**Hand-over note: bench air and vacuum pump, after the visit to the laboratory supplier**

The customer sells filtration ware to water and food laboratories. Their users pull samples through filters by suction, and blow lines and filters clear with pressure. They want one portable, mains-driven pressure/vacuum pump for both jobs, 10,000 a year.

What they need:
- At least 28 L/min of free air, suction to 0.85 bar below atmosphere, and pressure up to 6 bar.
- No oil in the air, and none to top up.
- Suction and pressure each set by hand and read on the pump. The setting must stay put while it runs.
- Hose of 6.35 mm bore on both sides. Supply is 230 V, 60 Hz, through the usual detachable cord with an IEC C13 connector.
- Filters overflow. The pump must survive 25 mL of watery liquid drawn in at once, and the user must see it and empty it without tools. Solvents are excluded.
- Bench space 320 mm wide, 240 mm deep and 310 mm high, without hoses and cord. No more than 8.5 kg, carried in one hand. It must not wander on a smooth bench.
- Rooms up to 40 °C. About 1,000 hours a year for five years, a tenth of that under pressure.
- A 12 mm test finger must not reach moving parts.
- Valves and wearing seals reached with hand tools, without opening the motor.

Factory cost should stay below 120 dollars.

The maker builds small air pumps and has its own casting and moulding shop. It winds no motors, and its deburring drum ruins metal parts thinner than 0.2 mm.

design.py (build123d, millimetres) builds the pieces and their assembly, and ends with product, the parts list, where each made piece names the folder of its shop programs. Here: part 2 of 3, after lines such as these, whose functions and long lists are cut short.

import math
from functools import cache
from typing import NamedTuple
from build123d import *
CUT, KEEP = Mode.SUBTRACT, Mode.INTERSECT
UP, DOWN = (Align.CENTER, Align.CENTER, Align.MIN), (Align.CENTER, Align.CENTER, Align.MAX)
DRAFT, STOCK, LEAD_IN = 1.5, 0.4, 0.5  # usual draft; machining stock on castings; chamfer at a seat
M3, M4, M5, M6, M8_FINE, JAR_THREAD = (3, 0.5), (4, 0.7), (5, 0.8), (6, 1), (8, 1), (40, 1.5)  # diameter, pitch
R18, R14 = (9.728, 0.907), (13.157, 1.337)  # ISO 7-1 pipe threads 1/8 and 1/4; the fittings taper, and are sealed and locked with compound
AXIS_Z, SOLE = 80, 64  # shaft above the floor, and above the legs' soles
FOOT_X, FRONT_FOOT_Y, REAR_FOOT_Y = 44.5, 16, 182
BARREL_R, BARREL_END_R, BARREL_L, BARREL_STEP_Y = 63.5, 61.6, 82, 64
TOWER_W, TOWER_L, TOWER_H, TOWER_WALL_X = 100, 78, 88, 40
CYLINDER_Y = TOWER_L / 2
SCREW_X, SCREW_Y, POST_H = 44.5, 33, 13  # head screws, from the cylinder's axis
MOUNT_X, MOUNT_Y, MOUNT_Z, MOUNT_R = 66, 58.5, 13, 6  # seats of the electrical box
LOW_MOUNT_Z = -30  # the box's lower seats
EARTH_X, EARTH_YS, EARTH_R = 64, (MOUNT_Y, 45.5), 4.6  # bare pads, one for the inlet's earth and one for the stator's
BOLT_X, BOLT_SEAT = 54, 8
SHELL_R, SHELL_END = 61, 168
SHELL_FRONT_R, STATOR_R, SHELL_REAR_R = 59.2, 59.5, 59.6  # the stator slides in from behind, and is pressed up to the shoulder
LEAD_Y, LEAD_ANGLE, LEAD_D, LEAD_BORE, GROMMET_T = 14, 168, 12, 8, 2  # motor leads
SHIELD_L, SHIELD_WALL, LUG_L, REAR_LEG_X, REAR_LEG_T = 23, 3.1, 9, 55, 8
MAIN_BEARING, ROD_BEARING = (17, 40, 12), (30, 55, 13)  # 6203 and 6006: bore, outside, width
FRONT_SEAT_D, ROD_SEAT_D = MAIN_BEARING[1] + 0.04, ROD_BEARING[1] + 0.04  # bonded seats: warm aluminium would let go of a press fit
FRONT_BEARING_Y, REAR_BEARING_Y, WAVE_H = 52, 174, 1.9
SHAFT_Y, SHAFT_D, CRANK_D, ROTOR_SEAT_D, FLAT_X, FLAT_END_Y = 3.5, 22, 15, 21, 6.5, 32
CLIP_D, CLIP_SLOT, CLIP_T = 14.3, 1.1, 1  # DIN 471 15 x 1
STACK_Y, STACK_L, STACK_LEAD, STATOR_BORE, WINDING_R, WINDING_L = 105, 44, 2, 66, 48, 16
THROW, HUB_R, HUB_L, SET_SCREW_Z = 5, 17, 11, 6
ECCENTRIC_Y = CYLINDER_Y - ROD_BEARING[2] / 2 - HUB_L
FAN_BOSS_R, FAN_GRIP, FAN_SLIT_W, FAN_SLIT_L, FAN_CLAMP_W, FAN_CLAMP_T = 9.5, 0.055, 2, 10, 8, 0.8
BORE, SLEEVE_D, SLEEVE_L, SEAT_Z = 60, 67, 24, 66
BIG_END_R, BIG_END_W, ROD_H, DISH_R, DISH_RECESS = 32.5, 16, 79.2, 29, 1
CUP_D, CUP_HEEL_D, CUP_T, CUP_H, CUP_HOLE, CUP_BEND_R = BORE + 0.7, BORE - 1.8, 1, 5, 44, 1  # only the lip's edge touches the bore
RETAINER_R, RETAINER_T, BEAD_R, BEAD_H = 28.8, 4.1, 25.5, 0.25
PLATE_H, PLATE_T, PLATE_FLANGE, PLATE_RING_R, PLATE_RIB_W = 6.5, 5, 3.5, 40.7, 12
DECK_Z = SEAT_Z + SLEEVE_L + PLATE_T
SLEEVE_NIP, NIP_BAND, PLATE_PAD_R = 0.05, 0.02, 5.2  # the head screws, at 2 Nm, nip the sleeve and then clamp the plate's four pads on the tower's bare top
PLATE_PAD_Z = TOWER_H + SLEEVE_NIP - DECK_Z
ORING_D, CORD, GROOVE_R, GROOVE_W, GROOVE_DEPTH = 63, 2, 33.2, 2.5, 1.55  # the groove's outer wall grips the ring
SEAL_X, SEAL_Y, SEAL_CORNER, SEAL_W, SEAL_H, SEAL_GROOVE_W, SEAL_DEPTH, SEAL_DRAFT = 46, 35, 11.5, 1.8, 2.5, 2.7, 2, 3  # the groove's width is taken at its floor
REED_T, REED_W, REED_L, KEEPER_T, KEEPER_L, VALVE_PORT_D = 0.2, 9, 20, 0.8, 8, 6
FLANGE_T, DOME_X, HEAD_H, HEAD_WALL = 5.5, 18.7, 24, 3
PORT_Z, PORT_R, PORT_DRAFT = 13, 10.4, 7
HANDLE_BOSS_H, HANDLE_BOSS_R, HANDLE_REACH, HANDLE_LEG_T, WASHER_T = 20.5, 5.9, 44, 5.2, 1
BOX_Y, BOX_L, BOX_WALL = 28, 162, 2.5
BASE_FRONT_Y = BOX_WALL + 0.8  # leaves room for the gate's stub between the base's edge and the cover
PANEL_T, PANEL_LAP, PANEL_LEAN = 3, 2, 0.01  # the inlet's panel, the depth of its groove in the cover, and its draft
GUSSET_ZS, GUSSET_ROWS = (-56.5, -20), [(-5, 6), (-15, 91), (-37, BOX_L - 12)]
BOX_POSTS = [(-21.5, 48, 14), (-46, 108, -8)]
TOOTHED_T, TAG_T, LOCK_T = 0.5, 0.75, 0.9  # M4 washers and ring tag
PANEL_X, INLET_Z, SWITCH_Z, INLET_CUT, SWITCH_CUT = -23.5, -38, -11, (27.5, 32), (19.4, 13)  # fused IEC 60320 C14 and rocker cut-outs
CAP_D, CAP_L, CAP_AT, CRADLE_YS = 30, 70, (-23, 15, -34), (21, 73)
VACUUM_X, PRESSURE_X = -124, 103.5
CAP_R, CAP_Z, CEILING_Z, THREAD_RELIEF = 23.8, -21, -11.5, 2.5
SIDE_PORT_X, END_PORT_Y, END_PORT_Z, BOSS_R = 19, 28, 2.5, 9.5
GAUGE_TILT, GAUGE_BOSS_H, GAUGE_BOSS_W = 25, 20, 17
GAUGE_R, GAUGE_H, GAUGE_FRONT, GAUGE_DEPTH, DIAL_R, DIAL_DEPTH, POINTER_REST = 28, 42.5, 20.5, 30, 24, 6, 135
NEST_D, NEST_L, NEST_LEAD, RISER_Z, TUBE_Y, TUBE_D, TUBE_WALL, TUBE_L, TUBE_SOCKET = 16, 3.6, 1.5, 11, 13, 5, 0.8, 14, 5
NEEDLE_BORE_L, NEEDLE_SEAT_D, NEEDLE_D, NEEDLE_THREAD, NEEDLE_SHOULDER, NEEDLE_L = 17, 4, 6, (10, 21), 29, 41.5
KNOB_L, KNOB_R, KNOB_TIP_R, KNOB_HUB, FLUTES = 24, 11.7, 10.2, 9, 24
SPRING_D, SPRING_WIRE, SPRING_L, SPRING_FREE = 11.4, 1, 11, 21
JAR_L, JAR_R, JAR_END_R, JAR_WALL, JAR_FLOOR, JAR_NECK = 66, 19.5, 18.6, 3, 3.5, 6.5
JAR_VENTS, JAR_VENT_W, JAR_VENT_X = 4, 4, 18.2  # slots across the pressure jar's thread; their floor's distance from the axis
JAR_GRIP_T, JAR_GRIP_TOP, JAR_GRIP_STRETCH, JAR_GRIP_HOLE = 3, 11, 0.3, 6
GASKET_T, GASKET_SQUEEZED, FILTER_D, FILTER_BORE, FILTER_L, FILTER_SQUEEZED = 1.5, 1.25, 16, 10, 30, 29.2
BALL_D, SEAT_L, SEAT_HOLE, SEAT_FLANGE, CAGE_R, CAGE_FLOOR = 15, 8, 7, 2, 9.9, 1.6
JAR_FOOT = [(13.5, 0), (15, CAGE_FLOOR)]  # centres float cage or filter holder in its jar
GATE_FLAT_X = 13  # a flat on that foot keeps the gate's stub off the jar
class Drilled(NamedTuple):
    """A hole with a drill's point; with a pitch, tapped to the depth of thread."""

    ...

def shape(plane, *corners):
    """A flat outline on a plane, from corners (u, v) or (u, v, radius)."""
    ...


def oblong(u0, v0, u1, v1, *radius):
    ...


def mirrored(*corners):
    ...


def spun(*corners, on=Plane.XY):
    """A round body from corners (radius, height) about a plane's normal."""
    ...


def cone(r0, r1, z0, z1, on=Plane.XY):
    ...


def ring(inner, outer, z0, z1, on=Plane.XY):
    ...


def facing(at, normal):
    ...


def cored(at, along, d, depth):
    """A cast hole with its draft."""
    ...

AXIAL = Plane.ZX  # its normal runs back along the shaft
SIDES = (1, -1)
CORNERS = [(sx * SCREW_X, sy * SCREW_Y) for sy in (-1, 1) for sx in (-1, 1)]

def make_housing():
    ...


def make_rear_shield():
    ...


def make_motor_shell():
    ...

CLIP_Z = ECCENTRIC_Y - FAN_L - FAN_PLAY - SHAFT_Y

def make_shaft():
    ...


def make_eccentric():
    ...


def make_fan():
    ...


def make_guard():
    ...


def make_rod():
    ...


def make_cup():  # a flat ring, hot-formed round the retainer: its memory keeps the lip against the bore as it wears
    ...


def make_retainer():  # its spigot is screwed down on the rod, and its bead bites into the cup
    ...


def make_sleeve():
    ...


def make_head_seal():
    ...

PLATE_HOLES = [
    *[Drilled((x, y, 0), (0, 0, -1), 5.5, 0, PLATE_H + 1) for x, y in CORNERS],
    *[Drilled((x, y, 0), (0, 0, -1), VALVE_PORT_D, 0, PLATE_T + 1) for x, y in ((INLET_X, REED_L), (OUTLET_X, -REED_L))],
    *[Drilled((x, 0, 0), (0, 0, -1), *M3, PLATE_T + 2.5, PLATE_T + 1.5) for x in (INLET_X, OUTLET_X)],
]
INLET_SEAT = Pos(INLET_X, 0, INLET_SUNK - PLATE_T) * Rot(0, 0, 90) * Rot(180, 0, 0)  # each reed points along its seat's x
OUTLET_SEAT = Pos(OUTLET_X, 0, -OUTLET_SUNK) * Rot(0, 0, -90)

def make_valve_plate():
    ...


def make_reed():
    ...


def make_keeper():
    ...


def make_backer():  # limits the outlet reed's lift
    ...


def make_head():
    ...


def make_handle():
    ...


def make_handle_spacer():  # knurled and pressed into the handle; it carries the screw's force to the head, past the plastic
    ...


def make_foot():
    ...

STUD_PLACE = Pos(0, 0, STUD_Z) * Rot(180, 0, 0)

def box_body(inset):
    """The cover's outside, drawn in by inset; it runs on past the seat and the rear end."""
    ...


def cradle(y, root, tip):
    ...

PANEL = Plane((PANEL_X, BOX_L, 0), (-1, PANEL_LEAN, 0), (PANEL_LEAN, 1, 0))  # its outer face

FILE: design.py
def make_box_cover():
    tip = BOX_L + 25 * PANEL_LEAN  # the panel's outer face, at its free edge
    rib = [(-55, tip - PANEL_T - 2.6), (-BOX_WALL - 0.2, tip - PANEL_T - 2), (-BOX_WALL - 0.2, tip - PANEL_T - 0.62), (-55, tip - PANEL_T - 0.1)]
    lip = [(-55, tip + 0.05), (0, tip + 0.6), (0, tip + 5), (-55, tip + 5)]
    with BuildPart() as groove:  # takes the panel's three free edges
        for outline in (rib, lip):
            extrude(shape(Plane.XY, *outline), 70, both=True)
        add(box_body(BOX_WALL + PANEL_LAP), mode=CUT)
    with BuildPart() as room:
        add(box_body(BOX_WALL))
        add([groove.part, *[cradle(y, -52, CAP_AT[0] - 9.5) for y in CRADLE_YS]], mode=CUT)
    with BuildPart() as cover:
        add(box_body(0))
        split(bisect_by=Plane.YZ, keep=Keep.BOTTOM)
        split(bisect_by=facing((0, tip + 3, 0), (0.02, -1, 0)))
        add(room.part, mode=CUT)
        for x, y, z in BOX_POSTS:
            add(cone(2, 2, x - 1, x + BOX_WALL + 1, facing((0, y, z), (1, 0, 0))), mode=CUT)
    return cover.part


BOX_SCREWS = [(y - BOX_Y, z) for y in (MOUNT_Y, SHELL_END + LUG_L / 2) for z in (MOUNT_Z, LOW_MOUNT_Z)]
LEAD_SEAT = Pos(0, BARREL_L + LEAD_Y) * Rot(0, -LEAD_ANGLE, 0) * Pos(SHELL_R, 0, 0) * Rot(0, 90, 0)  # of the grommet, from the shaft
BOX_LEAD = Plane(Pos(MOUNT_X, -BOX_Y) * LEAD_SEAT).offset(GROMMET_T)
DUCT = facing((0, BOX_LEAD.origin.Y, BOX_LEAD.origin.Z), (1, 0, 0))
PANEL_CUTS = [(INLET_Z, INLET_CUT), (SWITCH_Z, SWITCH_CUT)]


def duct_bore():
    return cone(LEAD_BORE / 2 + 0.3, LEAD_BORE / 2, -BOX_WALL, 9, DUCT)


def make_box_base():
    x, y, z = CAP_AT
    with BuildPart() as gussets:  # carry the plug's force from the panel to the screws
        for at in GUSSET_ZS:
            extrude(shape(Plane.XZ, (-1, at - 1), (-1, at + 1), (-40, at + 0.62), (-40, at - 0.62)), -BOX_L)
        extrude(shape(Plane.XY, (0, GUSSET_ROWS[0][1] - 1), *GUSSET_ROWS, (GUSSET_ROWS[-1][0], BOX_L - 1), (0, BOX_L - 1)), 70, both=True, mode=KEEP)
    with BuildPart() as base:
        extrude(shape(PANEL, *oblong(-30, -70, 35, 70)), -PANEL_T)
        extrude(shape(Plane.YZ, *oblong(BASE_FRONT_Y, -70, BOX_L - 1, 70)), -BOX_WALL)
        split(bisect_by=Plane.YZ, keep=Keep.BOTTOM)
        add(box_body(BOX_WALL + 0.2), mode=KEEP)
        add([gussets.part, *[cradle(at, -1, x + 9.5) for at in CRADLE_YS]])
        for at in (y - 1.3, y + CAP_L + 1.3):  # end stops of the capacitor
            extrude(shape(Plane.YZ.offset(-1), *oblong(at - 1.1, z - 9, at + 1.1, z + 9)), x + 11, taper=0.7)
        for top, py, pz in BOX_POSTS:
            post, h = facing((0, py, pz), (-1, 0, 0)), -top - BOX_WALL
            add(cone(3.7 + h / 50, 3.7, 1, h, post))
            add(cone(1.3, 1.4, h - 12, h, post), mode=CUT)
            add(cone(1.7 + h / 50, 1.9, 0, h - 14, post), mode=CUT)
        with BuildPart():  # a duct takes the motor's leads across to the grommet
            add(cone(LEAD_BORE / 2 + 2.3, LEAD_BORE / 2 + 2, 0, 9, DUCT))
            split(bisect_by=BOX_LEAD)
        add(duct_bore(), mode=CUT)
        with BuildSketch(Plane.YZ):
            with Locations(*BOX_SCREWS):
                Circle(2.25)
            add(shape(Plane.XY, *oblong(min(EARTH_YS) - BOX_Y - 5.5, -17, max(EARTH_YS) - BOX_Y + 5.5, 5, 4)))  # window over the earth screws
        extrude(amount=-BOX_WALL, mode=CUT)
        with BuildSketch(PANEL):
            for at, size in PANEL_CUTS:
                with Locations((0, at)):
                    Rectangle(*size)
        extrude(amount=-PANEL_T, mode=CUT)
    return base.part


# Regulators

LEAN = Rot(-GAUGE_TILT, 0, 0)
GAUGE_WAY = (0, math.sin(math.radians(GAUGE_TILT)), math.cos(math.radians(GAUGE_TILT)))
GAUGE_PORT = tuple(Vector(GAUGE_WAY) * GAUGE_BOSS_H), tuple(-Vector(GAUGE_WAY))
NEEDLE_PORT, BARB_PORT = (((0, end * END_PORT_Y, END_PORT_Z), (0, -end, 0)) for end in (-1, 1))
NEEDLE_BORE = Drilled(*NEEDLE_PORT, *M8_FINE, NEEDLE_BORE_L, 12)
SEAT_Y = NEEDLE_BORE_L + NEEDLE_BORE.point * (1 - NEEDLE_SEAT_D / NEEDLE_BORE.drill) - END_PORT_Y
BLEED_Y = SEAT_Y - 3.5
REGULATOR_HOLES = [
    *[Drilled((side * SIDE_PORT_X, 0, 0), (-side, 0, 0), *R18, SIDE_PORT_X + 0.5, 10) for side in SIDES],
    Drilled(*GAUGE_PORT, *R18, 11.5, 9),
    Drilled(*GAUGE_PORT, 4, 0, GAUGE_BOSS_H - 2),
    Drilled(*BARB_PORT, *R18, 17.5, 9),
    NEEDLE_BORE,
    Drilled(*NEEDLE_PORT, NEEDLE_SEAT_D, 0, END_PORT_Y - 2),
    Drilled((-BOSS_R, BLEED_Y, END_PORT_Z), (1, 0, 0), 4, 0, BOSS_R - 1),
    Drilled((0, TUBE_Y, CEILING_Z), (0, 0, 1), TUBE_D - 0.4, 0, TUBE_SOCKET),
    Drilled((0, TUBE_Y, CEILING_Z), (0, 0, 1), 3.5, 0, END_PORT_Z - CEILING_Z - 1),
]
NEST_Z = CEILING_Z + NEST_L  # float seat or filter sits here
GASKET_Z = CEILING_Z - 0.7  # the gasket's seat stands proud of the ceiling
RELIEF_ZS = (GASKET_Z - 3, GASKET_Z)  # the thread's relief also keeps the gasket in
SOCKET_R = JAR_THREAD[0] / 2 - 0.541 * JAR_THREAD[1]


@cache
def regulator_casting():
    w = GAUGE_BOSS_W / 2
    with BuildPart() as side_ports:
        with BuildSketch(Plane.YZ) as outline:
            Circle(BOSS_R + 0.4)
            add(shape(Plane.XY, *oblong(-6.5, CEILING_Z, 6.5, 0)))
            fillet(outline.vertices().group_by(Axis.Y)[1], 2)
        extrude(amount=SIDE_PORT_X, taper=DRAFT)
        fillet(side_ports.faces().sort_by(Axis.X)[-1].edges(), 1.2)
        mirror(about=Plane.YZ)
    with BuildPart() as body:
        extrude(LEAN * shape(Plane.YZ, *oblong(-w - 0.3, -2, w + 0.3, GAUGE_BOSS_H, 1.5)), w, taper=1)
        fillet(body.faces().sort_by(Axis.X)[-1].edges(), 1)
        mirror(about=Plane.YZ)
        for boss in (side_ports.part, spun((0, 0), (BOSS_R, 0, 1), (BOSS_R, END_PORT_Y + 2), (0, END_PORT_Y + 2), on=facing(*NEEDLE_PORT))):
            add(boss)
            fillet(body.edges(Select.NEW), 1)
        add(spun((0, 0), (BOSS_R - 1.5, 0, 1), (BOSS_R - 1.5, END_PORT_Y - 3), (0, END_PORT_Y - 3), on=facing(*BARB_PORT)))
        with BuildSketch(Plane.XY.offset(CEILING_Z)):
            SlotOverall(42, 11, rotation=90)
        extrude(amount=-CEILING_Z)
        add(spun((0, CAP_Z), (CAP_R, CAP_Z, 0.6), (CAP_R, CEILING_Z + 2.8, 2), (0, CEILING_Z + 5)))
        add(spun((0, CAP_Z), (SOCKET_R - 0.3, CAP_Z), (SOCKET_R - 0.6, GASKET_Z), (JAR_R - JAR_WALL, GASKET_Z), (JAR_R - JAR_WALL - 0.3, CEILING_Z), (NEST_D / 2 + NEST_LEAD, CEILING_Z), (NEST_D / 2 + 0.06, CEILING_Z + NEST_LEAD), (NEST_D / 2, NEST_Z), (2.9, NEST_Z), (2.2, RISER_Z), (0, RISER_Z)), mode=CUT)
        with BuildSketch(Plane.XY.offset(NEST_Z)):  # the riser's mouth stays inside the filter's bore
            SlotOverall(FILTER_BORE - 0.2, 6.4, rotation=90)
        extrude(amount=-NEST_Z - 0.3, taper=DRAFT, mode=CUT)
        for side in SIDES:
            add(cored((side * SIDE_PORT_X, 0, 0), (-side, 0, 0), 8.4, SIDE_PORT_X - 4), mode=CUT)
        add([cored(*BARB_PORT, 8.2, 17.5), cored(*NEEDLE_PORT, 6.7, NEEDLE_BORE_L), cored((0, NEEDLE_BORE_L - END_PORT_Y, END_PORT_Z), NEEDLE_PORT[1], 3.7, 7)], mode=CUT)
        add(cored(*GAUGE_PORT, 8.4, 11.5) & cored((0, GAUGE_PORT[0][1], GAUGE_BOSS_H + 1), (0, 0, -1), 7.6, 15), mode=CUT)
        add([cored((0, y, CEILING_Z), (0, 0, 1), d, 6.5) for y, d in ((-TUBE_Y, 5), (TUBE_Y, 3.1))], mode=CUT)
    return body.part


def make_regulator_body():
    with BuildPart() as body:
        add(regulator_casting())
        r = JAR_THREAD[0] / 2
        add([cone(r, r, CAP_Z, RELIEF_ZS[0]), cone(r + 0.2, r + 0.2, *RELIEF_ZS)], mode=CUT)
        for hole in REGULATOR_HOLES:
            add(hole.solid(), mode=CUT)
    return body.part


NEEDLE_SLOPE = math.tan(math.radians(10))
NEEDLE_OUTLINE = [  # radius, distance from the seat
    (1.2, (1.2 - NEEDLE_SEAT_D / 2) / NEEDLE_SLOPE),
    (NEEDLE_D / 2, (NEEDLE_D - NEEDLE_SEAT_D) / 2 / NEEDLE_SLOPE),
    (NEEDLE_D / 2, NEEDLE_THREAD[0] - 1),
    (M8_FINE[0] / 2, NEEDLE_THREAD[0]),
    (M8_FINE[0] / 2, NEEDLE_SHOULDER),
    (NEEDLE_D / 2, NEEDLE_SHOULDER),
    (NEEDLE_D / 2, NEEDLE_L),
]

def make_needle():
    with BuildPart() as needle:
        add(spun((0, NEEDLE_OUTLINE[0][1]), *NEEDLE_OUTLINE, (0, NEEDLE_L)))
    return needle.part


def knob_body():
    with BuildPart() as knob:
        add(spun((0, 0), (KNOB_R, 0), (KNOB_TIP_R, KNOB_L - 0.6), (KNOB_TIP_R - 1.2, KNOB_L - 0.6), (KNOB_TIP_R - 1.4, KNOB_L), (0, KNOB_L)))
        with PolarLocations(0, FLUTES):
            add(cone(0.75, 0.75, -1, KNOB_L + 1, facing((KNOB_R + 0.2, 0, 0), (KNOB_TIP_R - KNOB_R, 0, KNOB_L))), mode=CUT)
        floor = KNOB_L - 2.5
        add(spun((0, 0), (KNOB_R - 2.5, 0), (KNOB_TIP_R - 2.3, floor), (6, floor), (5.7, KNOB_HUB), (0, KNOB_HUB)), mode=CUT)
    return knob.part


KNOB_INSERT = Pos(0, 0, KNOB_HUB - NEEDLE_SHOULDER)


def make_knob():
    with BuildPart() as knob:
        add(knob_body())
        add(KNOB_INSERT * make_needle(), mode=CUT)
    return knob.part


def make_spring():  # the room that the coil takes
    with BuildPart() as spring:
        add(ring(SPRING_D / 2 - SPRING_WIRE, SPRING_D / 2, 0, SPRING_L))
    return spring.part


def jar_moulding():
    neck = JAR_THREAD[0] / 2 + 0.25
    with BuildPart() as jar:
        add(spun((0, -JAR_L), (JAR_END_R, -JAR_L, 4), (JAR_R, -JAR_NECK - THREAD_RELIEF), (JAR_R, -JAR_NECK - 1), (neck, -JAR_NECK), (neck + 0.1, STOCK), (JAR_R - JAR_WALL + 0.1, STOCK), (JAR_END_R - JAR_WALL, JAR_FLOOR - JAR_L, 2), (0, JAR_FLOOR - JAR_L)))
    return jar.part


JAR_RELIEF_R = JAR_THREAD[0] / 2 - 1.05


def make_jar():
    r = JAR_THREAD[0] / 2
    with BuildPart() as jar:
        add(jar_moulding())
        add(spun((0, 0), (r - 0.8, 0), (r, -0.8), (r, -JAR_NECK), (JAR_RELIEF_R, -JAR_NECK), (JAR_RELIEF_R, -JAR_NECK - THREAD_RELIEF), (CAP_R, -JAR_NECK - THREAD_RELIEF), (CAP_R, 1), (0, 1)), mode=CUT)
    return jar.part


def make_pressure_jar():  # once the gasket lets go, the slots vent the jar while its thread still holds
    with BuildPart() as jar:
        add(make_jar())
        for k in range(JAR_VENTS):
            slot = shape(Plane.YZ.offset(JAR_VENT_X), *oblong(-JAR_VENT_W / 2, -JAR_NECK - 2, JAR_VENT_W / 2, 1))
            extrude(Rot(0, 0, 45 + 360 / JAR_VENTS * k) * slot, 5, mode=CUT)
    return jar.part


def make_jar_grip():  # stretched over the pressure jar; the hole lets trapped air out
    r, end, hole = JAR_R - JAR_GRIP_STRETCH, JAR_END_R - JAR_GRIP_STRETCH, JAR_GRIP_HOLE / 2
    under = -JAR_L - JAR_GRIP_T
    with BuildPart() as grip:
        add(spun((hole, under), (end + JAR_GRIP_T, under, 6), (r + JAR_GRIP_T, -JAR_GRIP_TOP), (r, -JAR_GRIP_TOP), (end, -JAR_L, 4), (hole, -JAR_L)))
    return grip.part


GASKET_DS = (2 * (JAR_R - JAR_WALL), JAR_THREAD[0] + 0.3)


def make_jar_gasket():
    with BuildPart() as gasket:
        add(ring(GASKET_DS[0] / 2, GASKET_DS[1] / 2, 0, GASKET_T))
    return gasket.part


def make_float_seat():
    r, under = NEST_D / 2 + 0.2, -NEST_L - SEAT_FLANGE
    with BuildPart() as seat:
        add(spun((SEAT_HOLE / 2 + 0.1, 0), (r, 0), (r, NEST_LEAD - 0.2 - NEST_L), (NEST_D / 2 + NEST_LEAD, -NEST_L), (CAGE_R, -NEST_L), (CAGE_R, under), (r, under), (r - 1.6, -SEAT_L), (SEAT_HOLE / 2, -SEAT_L)))
    return seat.part


def make_dip_tube():
    with BuildPart() as tube:
        add(ring(TUBE_D / 2 - TUBE_WALL, TUBE_D / 2, -TUBE_L, 0))
    return tube.part


JAR_Z = GASKET_Z - GASKET_SQUEEZED
JAR_FLOOR_Z = JAR_Z - JAR_L + JAR_FLOOR

def make_float_cage():  # stands in the jar, leads the float to its seat and holds the seat in
    r, top = BALL_D / 2 + 0.4, CEILING_Z - 0.85 * SEAT_FLANGE - JAR_FLOOR_Z
    with BuildPart() as cage:
        add(spun((0, 0), *JAR_FOOT, (CAGE_R, CAGE_FLOOR), (CAGE_R - 0.55, top), (r + 0.55, top), (r, CAGE_FLOOR), (0, CAGE_FLOOR)))
        for k in range(3):
            extrude(Rot(0, 0, 120 * k) * shape(Plane.YZ, *mirrored((1.8, CAGE_FLOOR), (2.8, top + 1))), 12, mode=CUT)
        split(bisect_by=Plane.YZ.offset(GATE_FLAT_X), keep=Keep.BOTTOM)
    return cage.part


HOLDER_LEG = NEST_Z - FILTER_SQUEEZED - JAR_FLOOR_Z


def make_filter_holder():  # stands on the jar's floor and holds the filter against the body
    r, wall = FILTER_D / 2, 1.5
    foot = [(u, v - HOLDER_LEG) for u, v in ((r + 0.5, 0), *JAR_FOOT, (r + wall + 0.7, CAGE_FLOOR))]
    with BuildPart() as holder:
        add(spun((0, 0), (r, 0), (r + 0.25, 22), (r + wall, 22), *foot[::-1], (r, -wall), (0, -wall)))
        for k in range(3):
            extrude(Rot(0, 0, 120 * k) * shape(Plane.YZ, *mirrored((2, 4), (3, 23))), 12, mode=CUT)
        split(bisect_by=Plane.YZ.offset(GATE_FLAT_X), keep=Keep.BOTTOM)
    return holder.part


# Bought parts

def hexagon(flats, z0, z1):
    with BuildPart() as part:
        with BuildSketch(Plane.XY.offset(z0)):
            RegularPolygon(flats / 2, 6, major_radius=False)
        extrude(amount=z1 - z0)
        add(spun((0, z0), (flats * 0.48, z0), (flats * 0.6, z0 + 1), (flats * 0.6, z1 - 1), (flats * 0.48, z1), (0, z1)), mode=KEEP)
    return part.part


def make_screw(d, length, head_d, head_h, kind):
    r = head_d / 2
    head = {
        "pan": [(d / 2, 0), (r, 0), (r, 0.45 * head_h), (0.6 * r, head_h), (0, head_h)],
        "button": [(d / 2, 0), (r, 0), (r, 0.25), (0.45 * r, head_h), (0, head_h)],
        "cap": [(d / 2, 0), (r, 0), (r, head_h, 0.4), (0, head_h)],
        "countersunk": [(d / 2, -head_h), (r, 0), (0, 0)],
        "set": [(d / 2, 0), (0, 0)],
    }[kind]
    with BuildPart() as screw:
        add(spun((0, -length), (0.38 * d, -length), (d / 2, 0.12 * d - length), *head))
        with BuildSketch(Plane.XY.offset(head[-1][1])):
            if kind == "pan":
                Rectangle(0.9 * d, 0.2 * d)
                Rectangle(0.2 * d, 0.9 * d)
            else:
                RegularPolygon({"cap": 0.4, "set": 0.25}.get(kind, 1 / 3) * d, 6, major_radius=False)
        extrude(amount=-0.4 * d, mode=CUT)
    return screw.part


def make_stud():
    with BuildPart() as stud:
        add([hexagon(8, 0, 3.5), cone(2.5, 2.5, -8, 0)])
    return stud.part


def make_washer(bore, outside, thickness, split=0):
    with BuildPart() as washer:
        add(ring(bore / 2, outside / 2, 0, thickness))
        if split:
            extrude(shape(Plane.XY, *oblong(0, -split / 2, outside, split / 2)), thickness, mode=CUT)
    return washer.part


def make_bearing_rings(bore, outside, width):
    race = bore / 2 + 0.16 * (outside - bore)
    with BuildPart() as inner:
        add(ring(bore / 2, race, 0, width))
        add(ring(race - 0.5, race, width / 2 - 2, width / 2 + 2), mode=CUT)
    with BuildPart() as outer:
        add([ring(bore / 2 + outside / 2 - race, outside / 2, 0, width), ring(race + 0.05, outside / 2, 0.3, width - 0.3), ring(race - 0.45, race + 1, width / 2 - 1.97, width / 2 + 1.97)])
    return inner.part, outer.part


def make_wave_washer():
    rise = (WAVE_H - 0.5) / 2
    edges = [Edge.make_spline([(r * math.cos(a), r * math.sin(a), rise + rise * math.cos(3 * a)) for a in (k * math.pi / 18 for k in range(36))], periodic=True) for r in (16.6, 19.8)]
    with BuildPart() as washer:
        extrude(Face.make_surface_from_curves(*edges), 0.5, dir=(0, 0, 1))
    return washer.part


def make_circlip():
    with BuildPart() as clip:
        with BuildSketch():
            with Locations((0, 0.45)):
                Circle(CLIP_D / 2 + 1.75)
            add(shape(Plane.XY, *oblong(-5, -10.3, 5, -5, 1.5)))
            Circle(CLIP_D / 2, mode=CUT)
            add(shape(Plane.XY, *oblong(-1.65, -12, 1.65, 0)), mode=CUT)
            with Locations((-3.35, -8.4), (3.35, -8.4)):
                Circle(0.85, mode=CUT)
        extrude(amount=CLIP_T)
    return clip.part


def make_fan_clamp():
    return make_washer(2 * FAN_BOSS_R - 0.2, 2 * (FAN_BOSS_R + FAN_CLAMP_T) - 0.2, FAN_CLAMP_W, 4)


def make_stator():
    with BuildPart() as stator:
        add(ring(STATOR_BORE / 2, STATOR_R + 0.045, 0, STACK_L))
        with PolarLocations(SHELL_R - 3, 8, 22.5):  # cooling air passes along the shell
            Hole(5)
        with Locations((BOLT_X, 0), (-BOLT_X, 0)):
            Hole(3)
        add(spun(*oblong(STATOR_BORE / 2 + 2, -WINDING_L, WINDING_R, STACK_L + WINDING_L, 5)))
    return stator.part


def make_rotor():
    with BuildPart() as rotor:
        add([ring(ROTOR_SEAT_D / 2 - 0.02, STATOR_BORE / 2 - 0.35, 0, STACK_L), ring(20, 31, -7, STACK_L + 7)])
    return rotor.part


def make_o_ring():
    with BuildPart() as o_ring:
        Torus((ORING_D + CORD) / 2, CORD / 2)
    return o_ring.part


def make_grommet():
    bore, rim, t = LEAD_BORE / 2, LEAD_D / 2 + 2, GROMMET_T
    with BuildPart() as grommet:
        add(spun((bore, t, 0.4), (rim, t, 0.8), (rim, 0, 0.8), (LEAD_D / 2, 0), (LEAD_D / 2, -t), (rim, -t, 0.8), (rim, -2 * t, 0.8), (bore, -2 * t, 0.4)))
    return grommet.part


def make_capacitor():
    with BuildPart() as capacitor:
        add([spun((0, 0), (CAP_D / 2, 0, 1), (CAP_D / 2, CAP_L, 1), (0, CAP_L)), cone(4, 4, -10, 0)])
        with Locations((0, -6, CAP_L), (0, 6, CAP_L)):
            Box(6.3, 0.8, 9, align=UP)
    return capacitor.part


INLET_PINS, INLET_DEPTH = [(-7, 3), (7, 3), (0, 7)], 32  # live, neutral, earth; to the ends of the tabs


def make_inlet():
    with BuildPart() as inlet:
        extrude(shape(Plane.XY, *oblong(-15.5, -18, 15.5, 18, 2)), 3)
        extrude(shape(Plane.XY, *oblong(-13.55, -15.8, 13.55, 15.8, 2.3)), -24)
        extrude(shape(Plane.XY.offset(3), *mirrored((12.3, -3.3), (12.3, 8.3), (7.3, 13.3))), -16.5, mode=CUT)
        with Locations(*[(x, y, -14) for x, y in INLET_PINS]):
            Box(2, 4, 15.5, align=UP)
            Box(0.8, 6.3, INLET_DEPTH - 14, align=DOWN)
        for side in SIDES:
            extrude(shape(Plane.XZ, (side * 13.25, -PANEL_T - 0.1), (side * 14.75, -PANEL_T - 0.1), (side * 13.25, -9)), 4, both=True)
        with BuildSketch(Plane.XY.offset(3)):  # fuse drawer
            with Locations((0, -10.2)):
                Rectangle(24, 8)
                Rectangle(23, 7, mode=CUT)
        extrude(amount=-1.5, mode=CUT)
    return inlet.part


def make_switch():
    with BuildPart() as switch:
        extrude(shape(Plane.XY, *oblong(-10.5, -7.5, 10.5, 7.5, 1)), 2)
        Box(18.9, 12.7, 12.5, align=DOWN)
        for side in SIDES:
            extrude(shape(Plane.XZ, (side * 9.4, -PANEL_T - 0.15), (side * 10.2, -PANEL_T - 0.15), (side * 9.4, -8)), 2.9, both=True)
        extrude(shape(Plane.XY.offset(2), *oblong(-8.45, -5.65, 8.45, 5.65)), -6.6, mode=CUT)
        add(cone(0.65, 0.65, -6.1, 6.1, facing((0, 0, 1), (0, 1, 0))), mode=CUT)
        with Locations((0, 0, -12.5), (7, 0, -12.5)):
            Box(0.8, 4.8, 7.5, align=DOWN)
    return switch.part


def make_rocker():
    with BuildPart() as rocker:
        extrude(shape(Plane.XZ, (0, 1.3), (8.3, 2.76), (8.3, -2), (-8.3, -2), (-8.3, 2.76)), 5.5, both=True)
        add(cone(8.3, 8.3, -6, 6, AXIAL), mode=KEEP)
        add(cone(0.6, 0.6, -6.05, 6.05, AXIAL))
    return Part() + (Pos(0, 0, 1) * Rot(0, -10, 0) * rocker.part & Box(30, 30, 30))


def make_earth_tag():
    with BuildPart() as tag:
        add([ring(2.15, 4, 0, TAG_T), ring(0.9, 1.65, 6.2, 11, facing((0, 0, 1.65), (1, 0, 0)))])
        extrude(shape(Plane.XY, *oblong(3, -1.4, 6.8, 1.4)), TAG_T)
    return tag.part


DIAL = Plane((0, DIAL_DEPTH - GAUGE_FRONT, GAUGE_H), (1, 0, 0), (0, -1, 0))


def make_gauge_stem():
    with BuildPart() as stem:
        extrude(shape(Plane.XY.offset(3), *oblong(-7, -7, 7, 7, 1)), GAUGE_H - GAUGE_R + 2)
        add(spun((0, 3), (6.5, 3), (16, 9), (16, GAUGE_H), (0, GAUGE_H)), mode=KEEP)
        add(cone(GAUGE_R - 1, GAUGE_R - 1, -GAUGE_DEPTH, 0, DIAL), mode=CUT)
        add(ring(1.5, R18[0] / 2, -PIPE_IN, 3))
    return stem.part


def make_gauge_case():
    back = DIAL_DEPTH - GAUGE_DEPTH
    with BuildPart() as case:
        add(spun((0, back), (GAUGE_R - 1, back, 1.5), (GAUGE_R - 1, DIAL_DEPTH - 2.5), (GAUGE_R, DIAL_DEPTH - 2.5), (GAUGE_R, DIAL_DEPTH, 1), (DIAL_R, DIAL_DEPTH), (DIAL_R, 0), (0, 0), on=DIAL))
    return case.part


def make_gauge_dial():
    with BuildPart() as dial:
        add(ring(1, DIAL_R, 0, 0.5))
        with PolarLocations(DIAL_R - 3, 11, 90 - POINTER_REST, 2 * POINTER_REST, endpoint=True):
            Box(3, 0.5, 2, mode=CUT)
    return dial.part


def make_gauge_pointer():
    with BuildPart() as pointer:
        with BuildSketch(Plane.XY.offset(1.2)):
            Circle(3.2)
            add(shape(Plane.XY, *mirrored((0.2, 20.3), (2, 2), (1.8, -2), (3.7, -14))))
        extrude(amount=0.5)
        add([cone(0.95, 0.95, 0, 1.2), cone(2.1, 2.1, 1.2, 2.6)])
    return pointer.part


BUSH_L, PIPE_IN, HEAD_IN = 17, 6.4, 9.7  # the bush's length outside the head; how far the 1/8 and 1/4 pipe threads go in
LONG_L, SHORT_L = -VACUUM_X - SIDE_PORT_X - TOWER_W / 2 - BUSH_L, PRESSURE_X - SIDE_PORT_X - TOWER_W / 2


def make_bush():
    with BuildPart() as bush:
        add([cone(R14[0] / 2, R14[0] / 2, -HEAD_IN, BUSH_L - 5), hexagon(16, BUSH_L - 5.5, BUSH_L)])
        add([cone(R18[0] / 2, R18[0] / 2, BUSH_L - 9, BUSH_L), cone(4, 4, -HEAD_IN, BUSH_L)], mode=CUT)
    return bush.part


def make_long_nipple():
    with BuildPart() as nipple:
        add([ring(3.1, R18[0] / 2, -PIPE_IN, LONG_L + PIPE_IN), ring(3.1, 5.1, 4.5, LONG_L - 4.5)])
    return nipple.part


def make_hex_nipple():
    with BuildPart() as nipple:
        add([cone(R14[0] / 2, R14[0] / 2, -HEAD_IN, 10), hexagon(17, 9, 25), cone(R18[0] / 2, R18[0] / 2, 24, SHORT_L + PIPE_IN)])
        Hole(3)
    return nipple.part


def make_barb():  # for hose of 6.35 bore
    teeth = [p for k in range(4) for p in ((3.9, 9 + 4.2 * k), (3.2, 13.2 + 4.2 * k))]
    with BuildPart() as barb:
        add([spun((0, -PIPE_IN), (R18[0] / 2, -PIPE_IN), (R18[0] / 2, 2), (3.2, 2), (3.2, 9), *teeth, (0, teeth[-1][1])), hexagon(11, 1, 6.5)])
        Hole(2.2)
    return barb.part


def make_plug():
    with BuildPart() as plug:
        add(cone(R18[0] / 2, R18[0] / 2, -8, 0))
        with BuildSketch():
            RegularPolygon(2.5, 6, major_radius=False)
        extrude(amount=-4, mode=CUT)
    return plug.part


def make_relief_valve():
    with BuildPart() as valve:
        add([cone(R14[0] / 2, R14[0] / 2, -HEAD_IN, 6), hexagon(17, 5, 12), spun((0, 11), (7.5, 11), (7.5, 25, 1), (2, 25), (2, 31), (0, 31))])
        with Locations(Location((0, 0, 39), (90, 0, 0))):
            Torus(10.5, 0.9)
        add(cone(3, 3, -HEAD_IN, 4), mode=CUT)
        with Locations(Location((0, 0, 18), (90, 0, 0))):
            Cylinder(1.2, 20, mode=CUT)
    return valve.part


def make_float():
    with BuildPart() as ball:
        Sphere(BALL_D / 2)
    return ball.part


def make_filter():
    with BuildPart() as element:
        add(ring(FILTER_BORE / 2, FILTER_D / 2, -FILTER_L, 0))
    return element.part


if __name__ == "__main__":
    FRONT, BACK, RIGHT, LEFT = Rot(90, 0, 0), Rot(-90, 0, 0), Rot(0, 90, 0), Rot(0, -90, 0)  # turn a piece's +z that way
    shaft = lambda y: Pos(0, y, AXIS_Z)
    crank_z, plate_z = AXIS_Z - THROW, AXIS_Z + DECK_Z
    piston, deck = Pos(0, CYLINDER_Y, crank_z + ROD_H), Pos(0, CYLINDER_Y, plate_z)
    inlet_valve, outlet_valve = deck * INLET_SEAT, deck * OUTLET_SEAT
    vacuum, pressure = regulators = [deck * Pos(x, 0, PORT_Z) for x in (VACUUM_X, PRESSURE_X)]
    gauges = [place * LEAN * Pos(0, 0, GAUGE_BOSS_H) for place in regulators]
    dials = [place * DIAL.location for place in gauges]
    needles = [place * Pos(0, SEAT_Y, END_PORT_Z) * FRONT for place in regulators]
    box = Pos(-MOUNT_X, BOX_Y, AXIS_Z)
    inlet_place, switch_place = (box * PANEL.location * Pos(0, z) for z, _ in PANEL_CUTS)
    capacitor_place, lead_place = box * Pos(CAP_AT) * BACK, shaft(0) * LEAD_SEAT
    earths = [Pos(-EARTH_X, y, AXIS_Z) * LEFT * Rot(0, 0, 180) * Pos(0, 0, TOOTHED_T) for y in EARTH_YS]
    box_seats = [box * Pos(-BOX_WALL, y, z) * LEFT for y, z in BOX_SCREWS]
    feet = [Pos(side * FOOT_X, y, 0) for y in (FRONT_FOOT_Y, REAR_FOOT_Y) for side in SIDES]
    main_inner, main_outer = make_bearing_rings(*MAIN_BEARING)
    rod_inner, rod_outer = make_bearing_rings(*ROD_BEARING)
    rod_bearing = Pos(0, CYLINDER_Y - ROD_BEARING[2] / 2, crank_z) * BACK
    reed, keeper, lock_washer = make_reed(), make_keeper(), make_washer(4.1, 7.6, LOCK_T, 0.5)
    head_screw, handle_screw = (make_screw(5, length, 9.5, 3.7, "pan") for length in (25, 45))
    bolt, box_screw, cover_screw = make_screw(5, 100, 8.5, 5, "cap"), make_screw(4, 12, 8, 3.1, "pan"), make_screw(3.5, 13, 6.6, 2.9, "pan")
    foot, stud, body, needle, knob, spring = make_foot(), make_stud(), make_regulator_body(), make_needle(), make_knob(), make_spring()
    gasket, barb, plug = make_jar_gasket(), make_barb(), make_plug()
    stem, case, dial, pointer = make_gauge_stem(), make_gauge_case(), make_gauge_dial(), make_gauge_pointer()

    assembly = Compound(children=[
        shaft(0) * make_housing(),  # Housing-1
        shaft(BARREL_L) * make_motor_shell(),  # Motor shell-1
        shaft(SHELL_END) * make_rear_shield(),  # Rear shield-1
        *[shaft(SHELL_END + BOLT_SEAT) * Pos(side * BOLT_X, 0) * BACK * bolt for side in SIDES],  # Through bolt
        shaft(STACK_Y) * BACK * make_stator(),  # Motor stator-1
        shaft(STACK_Y) * BACK * make_rotor(),  # Motor rotor-1
        lead_place * make_grommet(),  # Grommet-1
        shaft(SHAFT_Y) * BACK * make_shaft(),  # Shaft-1

        *[shaft(y) * BACK * main_inner for y in (FRONT_BEARING_Y, REAR_BEARING_Y)],  # Main bearing inner
        *[shaft(y) * BACK * main_outer for y in (FRONT_BEARING_Y, REAR_BEARING_Y)],  # Main bearing outer
        shaft(REAR_BEARING_Y + MAIN_BEARING[2]) * BACK * make_wave_washer(),  # Wave washer-1
        shaft(ECCENTRIC_Y) * BACK * make_eccentric(),  # Eccentric-1
        shaft(ECCENTRIC_Y + SET_SCREW_Z) * Pos(FLAT_X + 10, 0) * RIGHT * make_screw(6, 10, 6, 0, "set"),  # Set screw-1
        shaft(ECCENTRIC_Y) * FRONT * make_fan(),  # Fan-1
        shaft(ECCENTRIC_Y - 0.3) * FRONT * make_fan_clamp(),  # Fan clamp-1
        shaft(SHAFT_Y + CLIP_Z) * FRONT * make_circlip(),  # Circlip-1
        shaft(0) * FRONT * make_guard(),  # Guard-1
        rod_bearing * rod_inner,  # Rod bearing inner-1
        rod_bearing * rod_outer,  # Rod bearing outer-1
        Pos(0, CYLINDER_Y, crank_z) * FRONT * make_rod(),  # Rod-1
        piston * make_cup(),  # Piston cup-1
        piston * Pos(0, 0, CUP_T) * make_retainer(),  # Cup retainer-1
        piston * Pos(0, 0, CUP_T + RETAINER_T) * make_screw(6, 16, 13.44, 3.72, "countersunk"),  # Retainer screw-1
        Pos(0, CYLINDER_Y, AXIS_Z + SEAT_Z) * make_sleeve(),  # Cylinder sleeve-1
        deck * Pos(0, 0, GROOVE_DEPTH / 2 - PLATE_T) * make_o_ring(),  # Cylinder O-ring-1
        deck * make_valve_plate(),  # Valve plate-1
        *[place * reed for place in (inlet_valve, outlet_valve)],  # Reed
        outlet_valve * Pos(0, 0, REED_T) * make_backer(),  # Reed backer-1
        *[place * Pos(0, 0, REED_T + k * KEEPER_T) * keeper for k, place in enumerate((inlet_valve, outlet_valve))],  # Keeper
        inlet_valve * Pos(0, 0, REED_T + KEEPER_T) * make_screw(3, 4, 5.7, 1.65, "button"),  # Inlet valve screw-1
        outlet_valve * Pos(0, 0, REED_T + 2 * KEEPER_T) * make_screw(3, 5, 5.7, 1.65, "button"),  # Outlet valve screw-1
        deck * Pos(0, 0, -SEAL_DEPTH) * make_head_seal(),  # Head seal-1
        deck * make_head(),  # Head-1
        deck * Pos(0, SCREW_Y, FLANGE_T) * make_handle(),  # Handle-1
        *[deck * Pos(x, y, FLANGE_T) * head_screw for x, y in CORNERS[:2]],  # Head screw
        *[deck * Pos(x, y, FLANGE_T) * make_handle_spacer() for x, y in CORNERS[2:]],  # Handle spacer
        *[deck * Pos(x, y, FLANGE_T + HANDLE_BOSS_H) * make_washer(5.3, 10, WASHER_T) for x, y in CORNERS[2:]],  # Handle washer
        *[deck * Pos(x, y, FLANGE_T + HANDLE_BOSS_H + WASHER_T) * handle_screw for x, y in CORNERS[2:]],  # Handle screw
        *[place * foot for place in feet],  # Foot
        *[place * STUD_PLACE * stud for place in feet],  # Foot stud
        box * make_box_base(),  # Box base-1
        box * make_box_cover(),  # Box cover-1
        *[place * make_washer(4.3, 12, WASHER_T) for place in box_seats],  # Box washer
        *[place * Pos(0, 0, WASHER_T) * lock_washer for place in box_seats],  # Box lock washer
        *[place * Pos(0, 0, WASHER_T + LOCK_T) * box_screw for place in box_seats],  # Box screw
        *[box * Pos(at) * LEFT * cover_screw for at in BOX_POSTS],  # Cover screw

        capacitor_place * make_capacitor(),  # Capacitor-1
        inlet_place * make_inlet(),  # Mains inlet-1
        switch_place * make_switch(),  # Switch-1
        switch_place * make_rocker(),  # Switch rocker-1
        *[place * Pos(0, 0, -TOOTHED_T) * make_washer(4.3, 8, TOOTHED_T) for place in earths],  # Earth toothed washer
        *[place * make_earth_tag() for place in earths],  # Earth tag
        *[place * Pos(0, 0, TAG_T) * lock_washer for place in earths],  # Earth lock washer
        *[place * Pos(0, 0, TAG_T + LOCK_T) * make_screw(4, 8, 8, 3.1, "pan") for place in earths],  # Earth screw
        deck * Pos(-TOWER_W / 2, 0, PORT_Z) * LEFT * make_bush(),  # Reducing bush-1
        deck * Pos(-TOWER_W / 2 - BUSH_L, 0, PORT_Z) * LEFT * make_long_nipple(),  # Long nipple-1
        deck * Pos(TOWER_W / 2, 0, PORT_Z) * RIGHT * make_hex_nipple(),  # Hexagon nipple-1
        deck * Pos(DOME_X, TOWER_L / 2, PORT_Z) * BACK * make_relief_valve(),  # Relief valve-1
        *[place * body for place in regulators],  # Regulator body
        *[place * Pos(side * SIDE_PORT_X, 0) * Rot(0, side * 90, 0) * plug for place, side in zip(regulators, (-1, 1))],  # Port plug
        *[place * Pos(BARB_PORT[0]) * BACK * barb for place in regulators],  # Hose barb
        *[place * needle for place in needles],  # Needle
        *[place * Pos(0, 0, NEEDLE_SHOULDER - SPRING_L) * spring for place in needles],  # Knob spring
        *[place * Pos(0, 0, NEEDLE_SHOULDER - KNOB_HUB) * knob for place in needles],  # Knob
        *[place * Pos(0, 0, GASKET_Z - GASKET_T) * gasket for place in regulators],  # Jar gasket
        vacuum * Pos(0, 0, JAR_Z) * make_jar(),  # Jar-1
        pressure * Pos(0, 0, JAR_Z) * make_pressure_jar(),  # Pressure jar-1
        pressure * Pos(0, 0, JAR_Z) * make_jar_grip(),  # Jar grip-1
        vacuum * Pos(0, TUBE_Y, CEILING_Z + TUBE_SOCKET) * make_dip_tube(),  # Dip tube-1
        vacuum * Pos(0, 0, NEST_Z) * make_float_seat(),  # Float seat-1
        vacuum * Pos(0, 0, JAR_FLOOR_Z) * make_float_cage(),  # Float cage-1
        vacuum * Pos(0, 0, JAR_FLOOR_Z + CAGE_FLOOR + BALL_D / 2) * make_float(),  # Float-1
        pressure * Pos(0, 0, NEST_Z) * make_filter(),  # Filter-1
        pressure * Pos(0, 0, NEST_Z - FILTER_SQUEEZED) * make_filter_holder(),  # Filter holder-1
        gauges[0] * stem,  # Vacuum gauge stem-1
        gauges[0] * case,  # Vacuum gauge case-1
        dials[0] * dial,  # Vacuum gauge dial-1
        dials[0] * Rot(0, 0, -POINTER_REST) * pointer,  # Vacuum gauge pointer-1
        gauges[1] * stem,  # Pressure gauge stem-1
        gauges[1] * case,  # Pressure gauge case-1
        dials[1] * dial,  # Pressure gauge dial-1
        dials[1] * Rot(0, 0, POINTER_REST) * pointer,  # Pressure gauge pointer-1
    ])

    def made(name, material, finish, **more):
        return {name: {"folder": name.lower().replace(" ", "_"), "material": material, "finish": finish, **more}}

    def bought(name, what, material, finish, **more):
        return {name: {"bought": what, "material": material, "finish": finish, **more}}

    def thread(size, z0, z1, male=True):
        return {"male": male, "d": size[0], "pitch": size[1], "from": [0, 0, z0], "to": [0, 0, z1]}

    def gauge(name, what):
        return {
            **bought(f"{name} stem", what, "brass", "brass", grams=30, threads=[thread(R18, 3, -PIPE_IN)]),
            **bought(f"{name} case", what, "steel DC01", "stainless steel", grams=60),
            **bought(f"{name} dial", what, "aluminium", "white paint", grams=2),
            **bought(f"{name} pointer", what, "aluminium", "black paint", grams=0.3),
        }

    def at(place, *point):
        return list((place * Pos(point or (0, 0, 0))).position)

    def way(place, *direction):
        return list(Vector(at(place, *direction)) - place.position)

    def put(direction, travel, *names):
        return {"put": [n if n[0] == "@" or n[-1].isdigit() else n + "-1" for n in names], "from": list(direction), "travel": travel}

    def group(name, first, *steps):
        return {"group": name, "steps": [{"put": [first]}, *steps]}

    def both(name):
        return f"{name}-1", f"{name}-2"

    def wire(colour, *stations):
        return {"d": 1.8, "finish": f"{colour} plastic", "through": [["frame", point, list(direction)] for point, direction in stations]}

    X, Y, Z, NX, NY, NZ = (1, 0, 0), (0, 1, 0), (0, 0, 1), (-1, 0, 0), (0, -1, 0), (0, 0, -1)
    PAINT, PLASTIC, DIECAST = "light grey paint", "#55595e plastic", "aluminium A380"
    RELIEF_BAR = 7.5
    A2 = {"material": "stainless steel 304", "finish": "stainless steel"}
    LOCK_WASHER = "spring lock washer M4, DIN 127 B, 4.1 x 7.6 x 0.9"
    ROCKER = "rectangular rocker switch 21 x 15, cut-out 19.2 x 13, 1-pole, 10 A"
    GAUGES, GAUGE_PARTS = ("Vacuum gauge", "Pressure gauge"), ("stem", "case", "dial", "pointer")
    live, neutral, earth = (at(inlet_place, x, y, -INLET_DEPTH) for x, y in INLET_PINS)
    barb_mouth, bleed_mouth = (0, END_PORT_Y + 22, END_PORT_Z), (1.5 - BOSS_R, BLEED_Y, END_PORT_Z)
    reed_box = [[KEEPER_L / 2 + 1, -REED_W, -1], [2 * REED_L, REED_W, 1]]

    def to_winding(k):
        return [(at(lead_place, 0, 2 * k, 13), way(lead_place, 0, 0, -1)), (at(lead_place, 0, 2 * k, WINDING_R - SHELL_R), way(lead_place, 0, 0, -1))]

    product = {
        "name": "Rocking-piston pressure/vacuum pump",
        "yearly": 10000,
        "pieces": {
            **made("Housing", DIECAST, PAINT),
            **made("Rear shield", DIECAST, PAINT),
            **made("Motor shell", "steel DC01", PAINT, inside="steel"),  # the bare bore is earthed through the stator
            **made("Shaft", "steel C45", "blackened steel"),
            **made("Eccentric", "sintered steel", "blackened steel"),
            **made("Fan", "PA6", "white plastic"),
            **made("Guard", "ABS", PLASTIC),
            **made("Rod", DIECAST, "aluminium"),
            **made("Piston cup", "PTFE", "#6b5a45 plastic", flexible=True),  # a filled, wear-resistant grade
            **made("Cup retainer", DIECAST, "aluminium"),
            **made("Cylinder sleeve", "aluminium 6061-T6", "hard anodised aluminium"),
            **made("Valve plate", DIECAST, "aluminium"),
            **made("Reed", "stainless spring steel 301", "stainless steel", flexible=True),
            **made("Keeper", "stainless steel 304", "stainless steel"),
            **made("Reed backer", "stainless steel 304", "stainless steel"),
            **made("Head seal", "silicone", "red rubber"),
            **made("Head", DIECAST, PAINT),
            **made("Handle", "PA6-GF30", PLASTIC),
            **made("Handle spacer", "aluminium 6061-T6", "anodised aluminium"),  # the coat parts it from the stainless washer
            **made("Foot", "rubber NBR", "black rubber"),
            **made("Box base", "ABS V0", PLASTIC),
            **made("Box cover", "ABS V0", PLASTIC),
            **made("Regulator body", "zinc", "nickel", threads=[thread(JAR_THREAD, CAP_Z, RELIEF_ZS[0], False), {**thread(M8_FINE, 0, 0, False), "from": NEEDLE_PORT[0], "to": [0, NEEDLE_BORE.thread - END_PORT_Y, END_PORT_Z]}]),
            **made("Needle", "brass C360", "brass", threads=[thread(M8_FINE, *NEEDLE_THREAD)]),
            **made("Knob", "ABS", PLASTIC),
            **made("Knob spring", "stainless steel 304", "stainless steel"),
            **made("Jar", "PC", "clear", threads=[thread(JAR_THREAD, 0, -JAR_NECK)]),
            **made("Pressure jar", DIECAST, "aluminium", threads=[thread(JAR_THREAD, 0, -JAR_NECK)]),
            **made("Jar grip", "silicone", "black rubber"),
            **made("Jar gasket", "rubber NBR", "black rubber"),
            **made("Float seat", "rubber NBR", "black rubber"),
            **made("Float cage", "PP", "white plastic"),
            **made("Dip tube", "TPU", "white rubber"),
            **made("Filter holder", "PP", "white plastic"),
            "Through bolt": {"bought": "ISO4762 M5x100"},
            "Main bearing inner": {"bought": "BEARING 6203"},
            "Main bearing outer": {"bought": "BEARING 6203"},
            "Set screw": {"bought": "ISO4026 M6x10"},
            "Retainer screw": {"bought": "ISO10642 M6x16"},
            "Inlet valve screw": {"bought": "ISO7380 M3x4", "finish": "stainless steel"},
            "Outlet valve screw": {"bought": "ISO7380 M3x5", "finish": "stainless steel"},
            "Head screw": {"bought": "ISO7045 M5x25", **A2},  # hoses drip on the head, and the pressure side vents damp air over it
            "Handle screw": {"bought": "ISO7045 M5x45", **A2},
            "Handle washer": {"bought": "ISO7089 M5", **A2},
            "Foot stud": {"bought": "ISO4017 M5x8"},
            "Box screw": {"bought": "ISO7045 M4x12"},
            "Earth screw": {"bought": "ISO7045 M4x8", **A2},  # with its washers: zinc would corrode against the copper tag
            "Cover screw": {"bought": "TAPPING 3.5x13"},
            **bought("Cylinder O-ring", "ORING 63x2", "silicone", "red rubber"),
            **bought("Rod bearing inner", "sealed ball bearing 6006, 30 x 55 x 13", "bearing steel 100Cr6", "bright steel", grams=40),
            **bought("Rod bearing outer", "sealed ball bearing 6006, 30 x 55 x 13", "bearing steel 100Cr6", "bright steel", grams=75),
            **bought("Wave washer", "wave spring washer for bearing 6203, 39.6 x 33.2 x 0.5, 70 N", "spring steel", "bright steel", flexible=True),
            **bought("Fan clamp", "spring clamp ring for a 19 mm plastic hub, 8 x 0.8, 17.5 free", "spring steel", "blackened steel", flexible=True),
            **bought("Circlip", "shaft circlip DIN 471 15 x 1, groove 14.3 x 1.1", "spring steel", "blackened steel"),
            **bought("Motor stator", "induction motor stator, 4-pole, 230 V 60 Hz 250 W, with thermal cut-out and earth lead", "laminated silicon steel", "copper", grams=2700),  # leads: brown common, through the cut-out; blue main winding; black auxiliary winding
            **bought("Motor rotor", "cage rotor 65.3 x 44 for a 4-pole induction motor", "laminated silicon steel", "steel", grams=950),
            **bought("Grommet", "rubber grommet for a 12 mm hole, 12 x 8, 2 mm panel", "rubber", "black rubber", flexible=True),
            **bought("Capacitor", "motor run capacitor 6.3 uF 450 V, 30 x 70, tags, M8 stud", "PP", "white plastic", grams=58),
            **bought("Mains inlet", "IEC appliance inlet C14, 10 A, with fuse, snap-in, 3 mm panel", "PA6", "black plastic", grams=17),  # its drawer holds a 5 x 20 fuse, T 3.15 A, in the live lead
            **bought("Switch", ROCKER, "PA6", "black plastic", grams=3),
            **bought("Switch rocker", ROCKER, "PA6", "black plastic", grams=1),
            **bought("Earth tag", "crimp ring terminal M4, bare, 0.5-1.5 mm2", "copper", "tin"),
            **bought("Earth toothed washer", "toothed lock washer M4, DIN 6797 A, 4.3 x 8 x 0.5", "stainless spring steel 301", "stainless steel", grams=0.1),  # its teeth are pressed flat
            **bought("Earth lock washer", LOCK_WASHER, "stainless spring steel 301", "stainless steel", grams=0.2),
            **bought("Box lock washer", LOCK_WASHER, "zinc steel", "zinc steel", grams=0.2),
            **bought("Box washer", "large or penny washer ISO7093 M4, 12 x 1, zinc steel", "mild steel", "zinc steel", grams=0.8),
            **bought("Reducing bush", "reducing bush R1/4 to Rp1/8", "brass", "brass", threads=[thread(R14, BUSH_L - 5.5, -HEAD_IN), thread(R18, BUSH_L, BUSH_L - 9, False)]),
            **bought("Long nipple", "pipe nipple R1/8 x 2 inch", "brass", "brass", threads=[thread(R18, 4.5, -PIPE_IN), thread(R18, LONG_L - 4.5, LONG_L + PIPE_IN)]),
            **bought("Hexagon nipple", "long hexagon reducing nipple R1/4 to R1/8", "brass", "brass", threads=[thread(R14, 3, -HEAD_IN), thread(R18, SHORT_L - 3, SHORT_L + PIPE_IN)]),
            **bought("Relief valve", f"safety relief valve R1/4 with pull ring, opens at {RELIEF_BAR} bar", "brass", "brass", threads=[thread(R14, 5, -HEAD_IN)]),
            **bought("Port plug", "taper screw plug R1/8, hexagon socket 5", "brass", "brass", threads=[thread(R18, 0, -8)]),
            **bought("Hose barb", "hose barb R1/8 for 1/4 inch hose", "brass", "brass", threads=[thread(R18, 1, -PIPE_IN)]),
            **bought("Float", "hollow polypropylene ball 15", "PP", "white plastic", grams=0.8, rattles=True),
            **bought("Filter", "porous felt filter element 16 x 10 x 30", "felt", "white felt", grams=1),
            **gauge(GAUGES[0], "2 inch vacuum gauge, case 54, -1 to 0 bar, R1/8 below"),  # both gauges have a clear window
            **gauge(GAUGES[1], "2 inch pressure gauge, case 54, 0 to 10 bar, R1/8 below"),
        },
        "tolerances": {  # the three heights that set the sleeve's nip
            "Housing": {"datums": [[SCREW_X, CYLINDER_Y, TOWER_H], [0, FRONT_BEARING_Y + 6, FRONT_SEAT_D / 2]], "features": [{"at": [8, CYLINDER_Y + BORE / 2 + 1.5, SEAT_Z], "place": NIP_BAND}]},
            "Cylinder sleeve": {"datums": [[BORE / 2 + 2, 0, 0]], "features": [{"at": [BORE / 2 + 2, 0, SLEEVE_L], "place": NIP_BAND}]},
            "Valve plate": {"datums": [[0, -REED_L, -PLATE_T], *[[x + PLATE_HOLES[0].d / 2, y, -3] for x, y in CORNERS[::3]]], "features": [{"at": [x + 4, y, PLATE_PAD_Z], "place": NIP_BAND} for x, y in CORNERS]},
        },
        "bodies": {
            "frame": ["Housing-1"],
            "crank": ["Shaft-1", "Motor rotor-1", *both("Main bearing inner"), "Eccentric-1", "Set screw-1", "Rod bearing inner-1", "Fan-1", "Fan clamp-1", "Circlip-1"],
            "piston": ["Rod-1", "Rod bearing outer-1", "Piston cup-1", "Cup retainer-1", "Retainer screw-1"],
            "vacuum knob": ["Needle-1", "Knob-1"],
            "pressure knob": ["Needle-2", "Knob-2"],
            "vacuum pointer": ["Vacuum gauge pointer-1"],
            "pressure pointer": ["Pressure gauge pointer-1"],
            "rocker": ["Switch rocker-1"],
        },

        "joins": [
            ["Motor stator-1", "Motor shell-1", "press"],
            ["Motor rotor-1", "Shaft-1", "press"],
            *[[inner, "Shaft-1", "press"] for inner in both("Main bearing inner")],
            ["Main bearing outer-1", "Housing-1", "glue"],  # retaining compound
            ["Rod bearing inner-1", "Eccentric-1", "press"],
            ["Rod bearing outer-1", "Rod-1", "glue"],
            ["Set screw-1", "Eccentric-1", "glue"],  # thread-locking compound, which also seals the valve screws
            ["Retainer screw-1", "Rod-1", "glue"],
            *[[f"{side} valve screw-1", "Valve plate-1", "glue"] for side in ("Inlet", "Outlet")],
            ["Fan-1", "Shaft-1", "press"],
            ["Fan clamp-1", "Fan-1", "clamp"],
            *[[spacer, "Handle-1", "press"] for spacer in both("Handle spacer")],
            ["Guard-1", "Housing-1", "snap"],
            ["Circlip-1", "Shaft-1", "snap"],
            ["Mains inlet-1", "Box base-1", "snap"],
            ["Switch-1", "Box base-1", "snap"],
            *[[f"Foot-{k}", f"Foot stud-{k}", "overmould"] for k in (1, 2, 3, 4)],
            *[[f"Knob-{k}", f"Needle-{k}", "overmould"] for k in (1, 2)],
            ["Dip tube-1", "Regulator body-1", "press"],
            ["Float seat-1", "Regulator body-1", "press"],
            ["Jar grip-1", "Pressure jar-1", "press"],
        ],
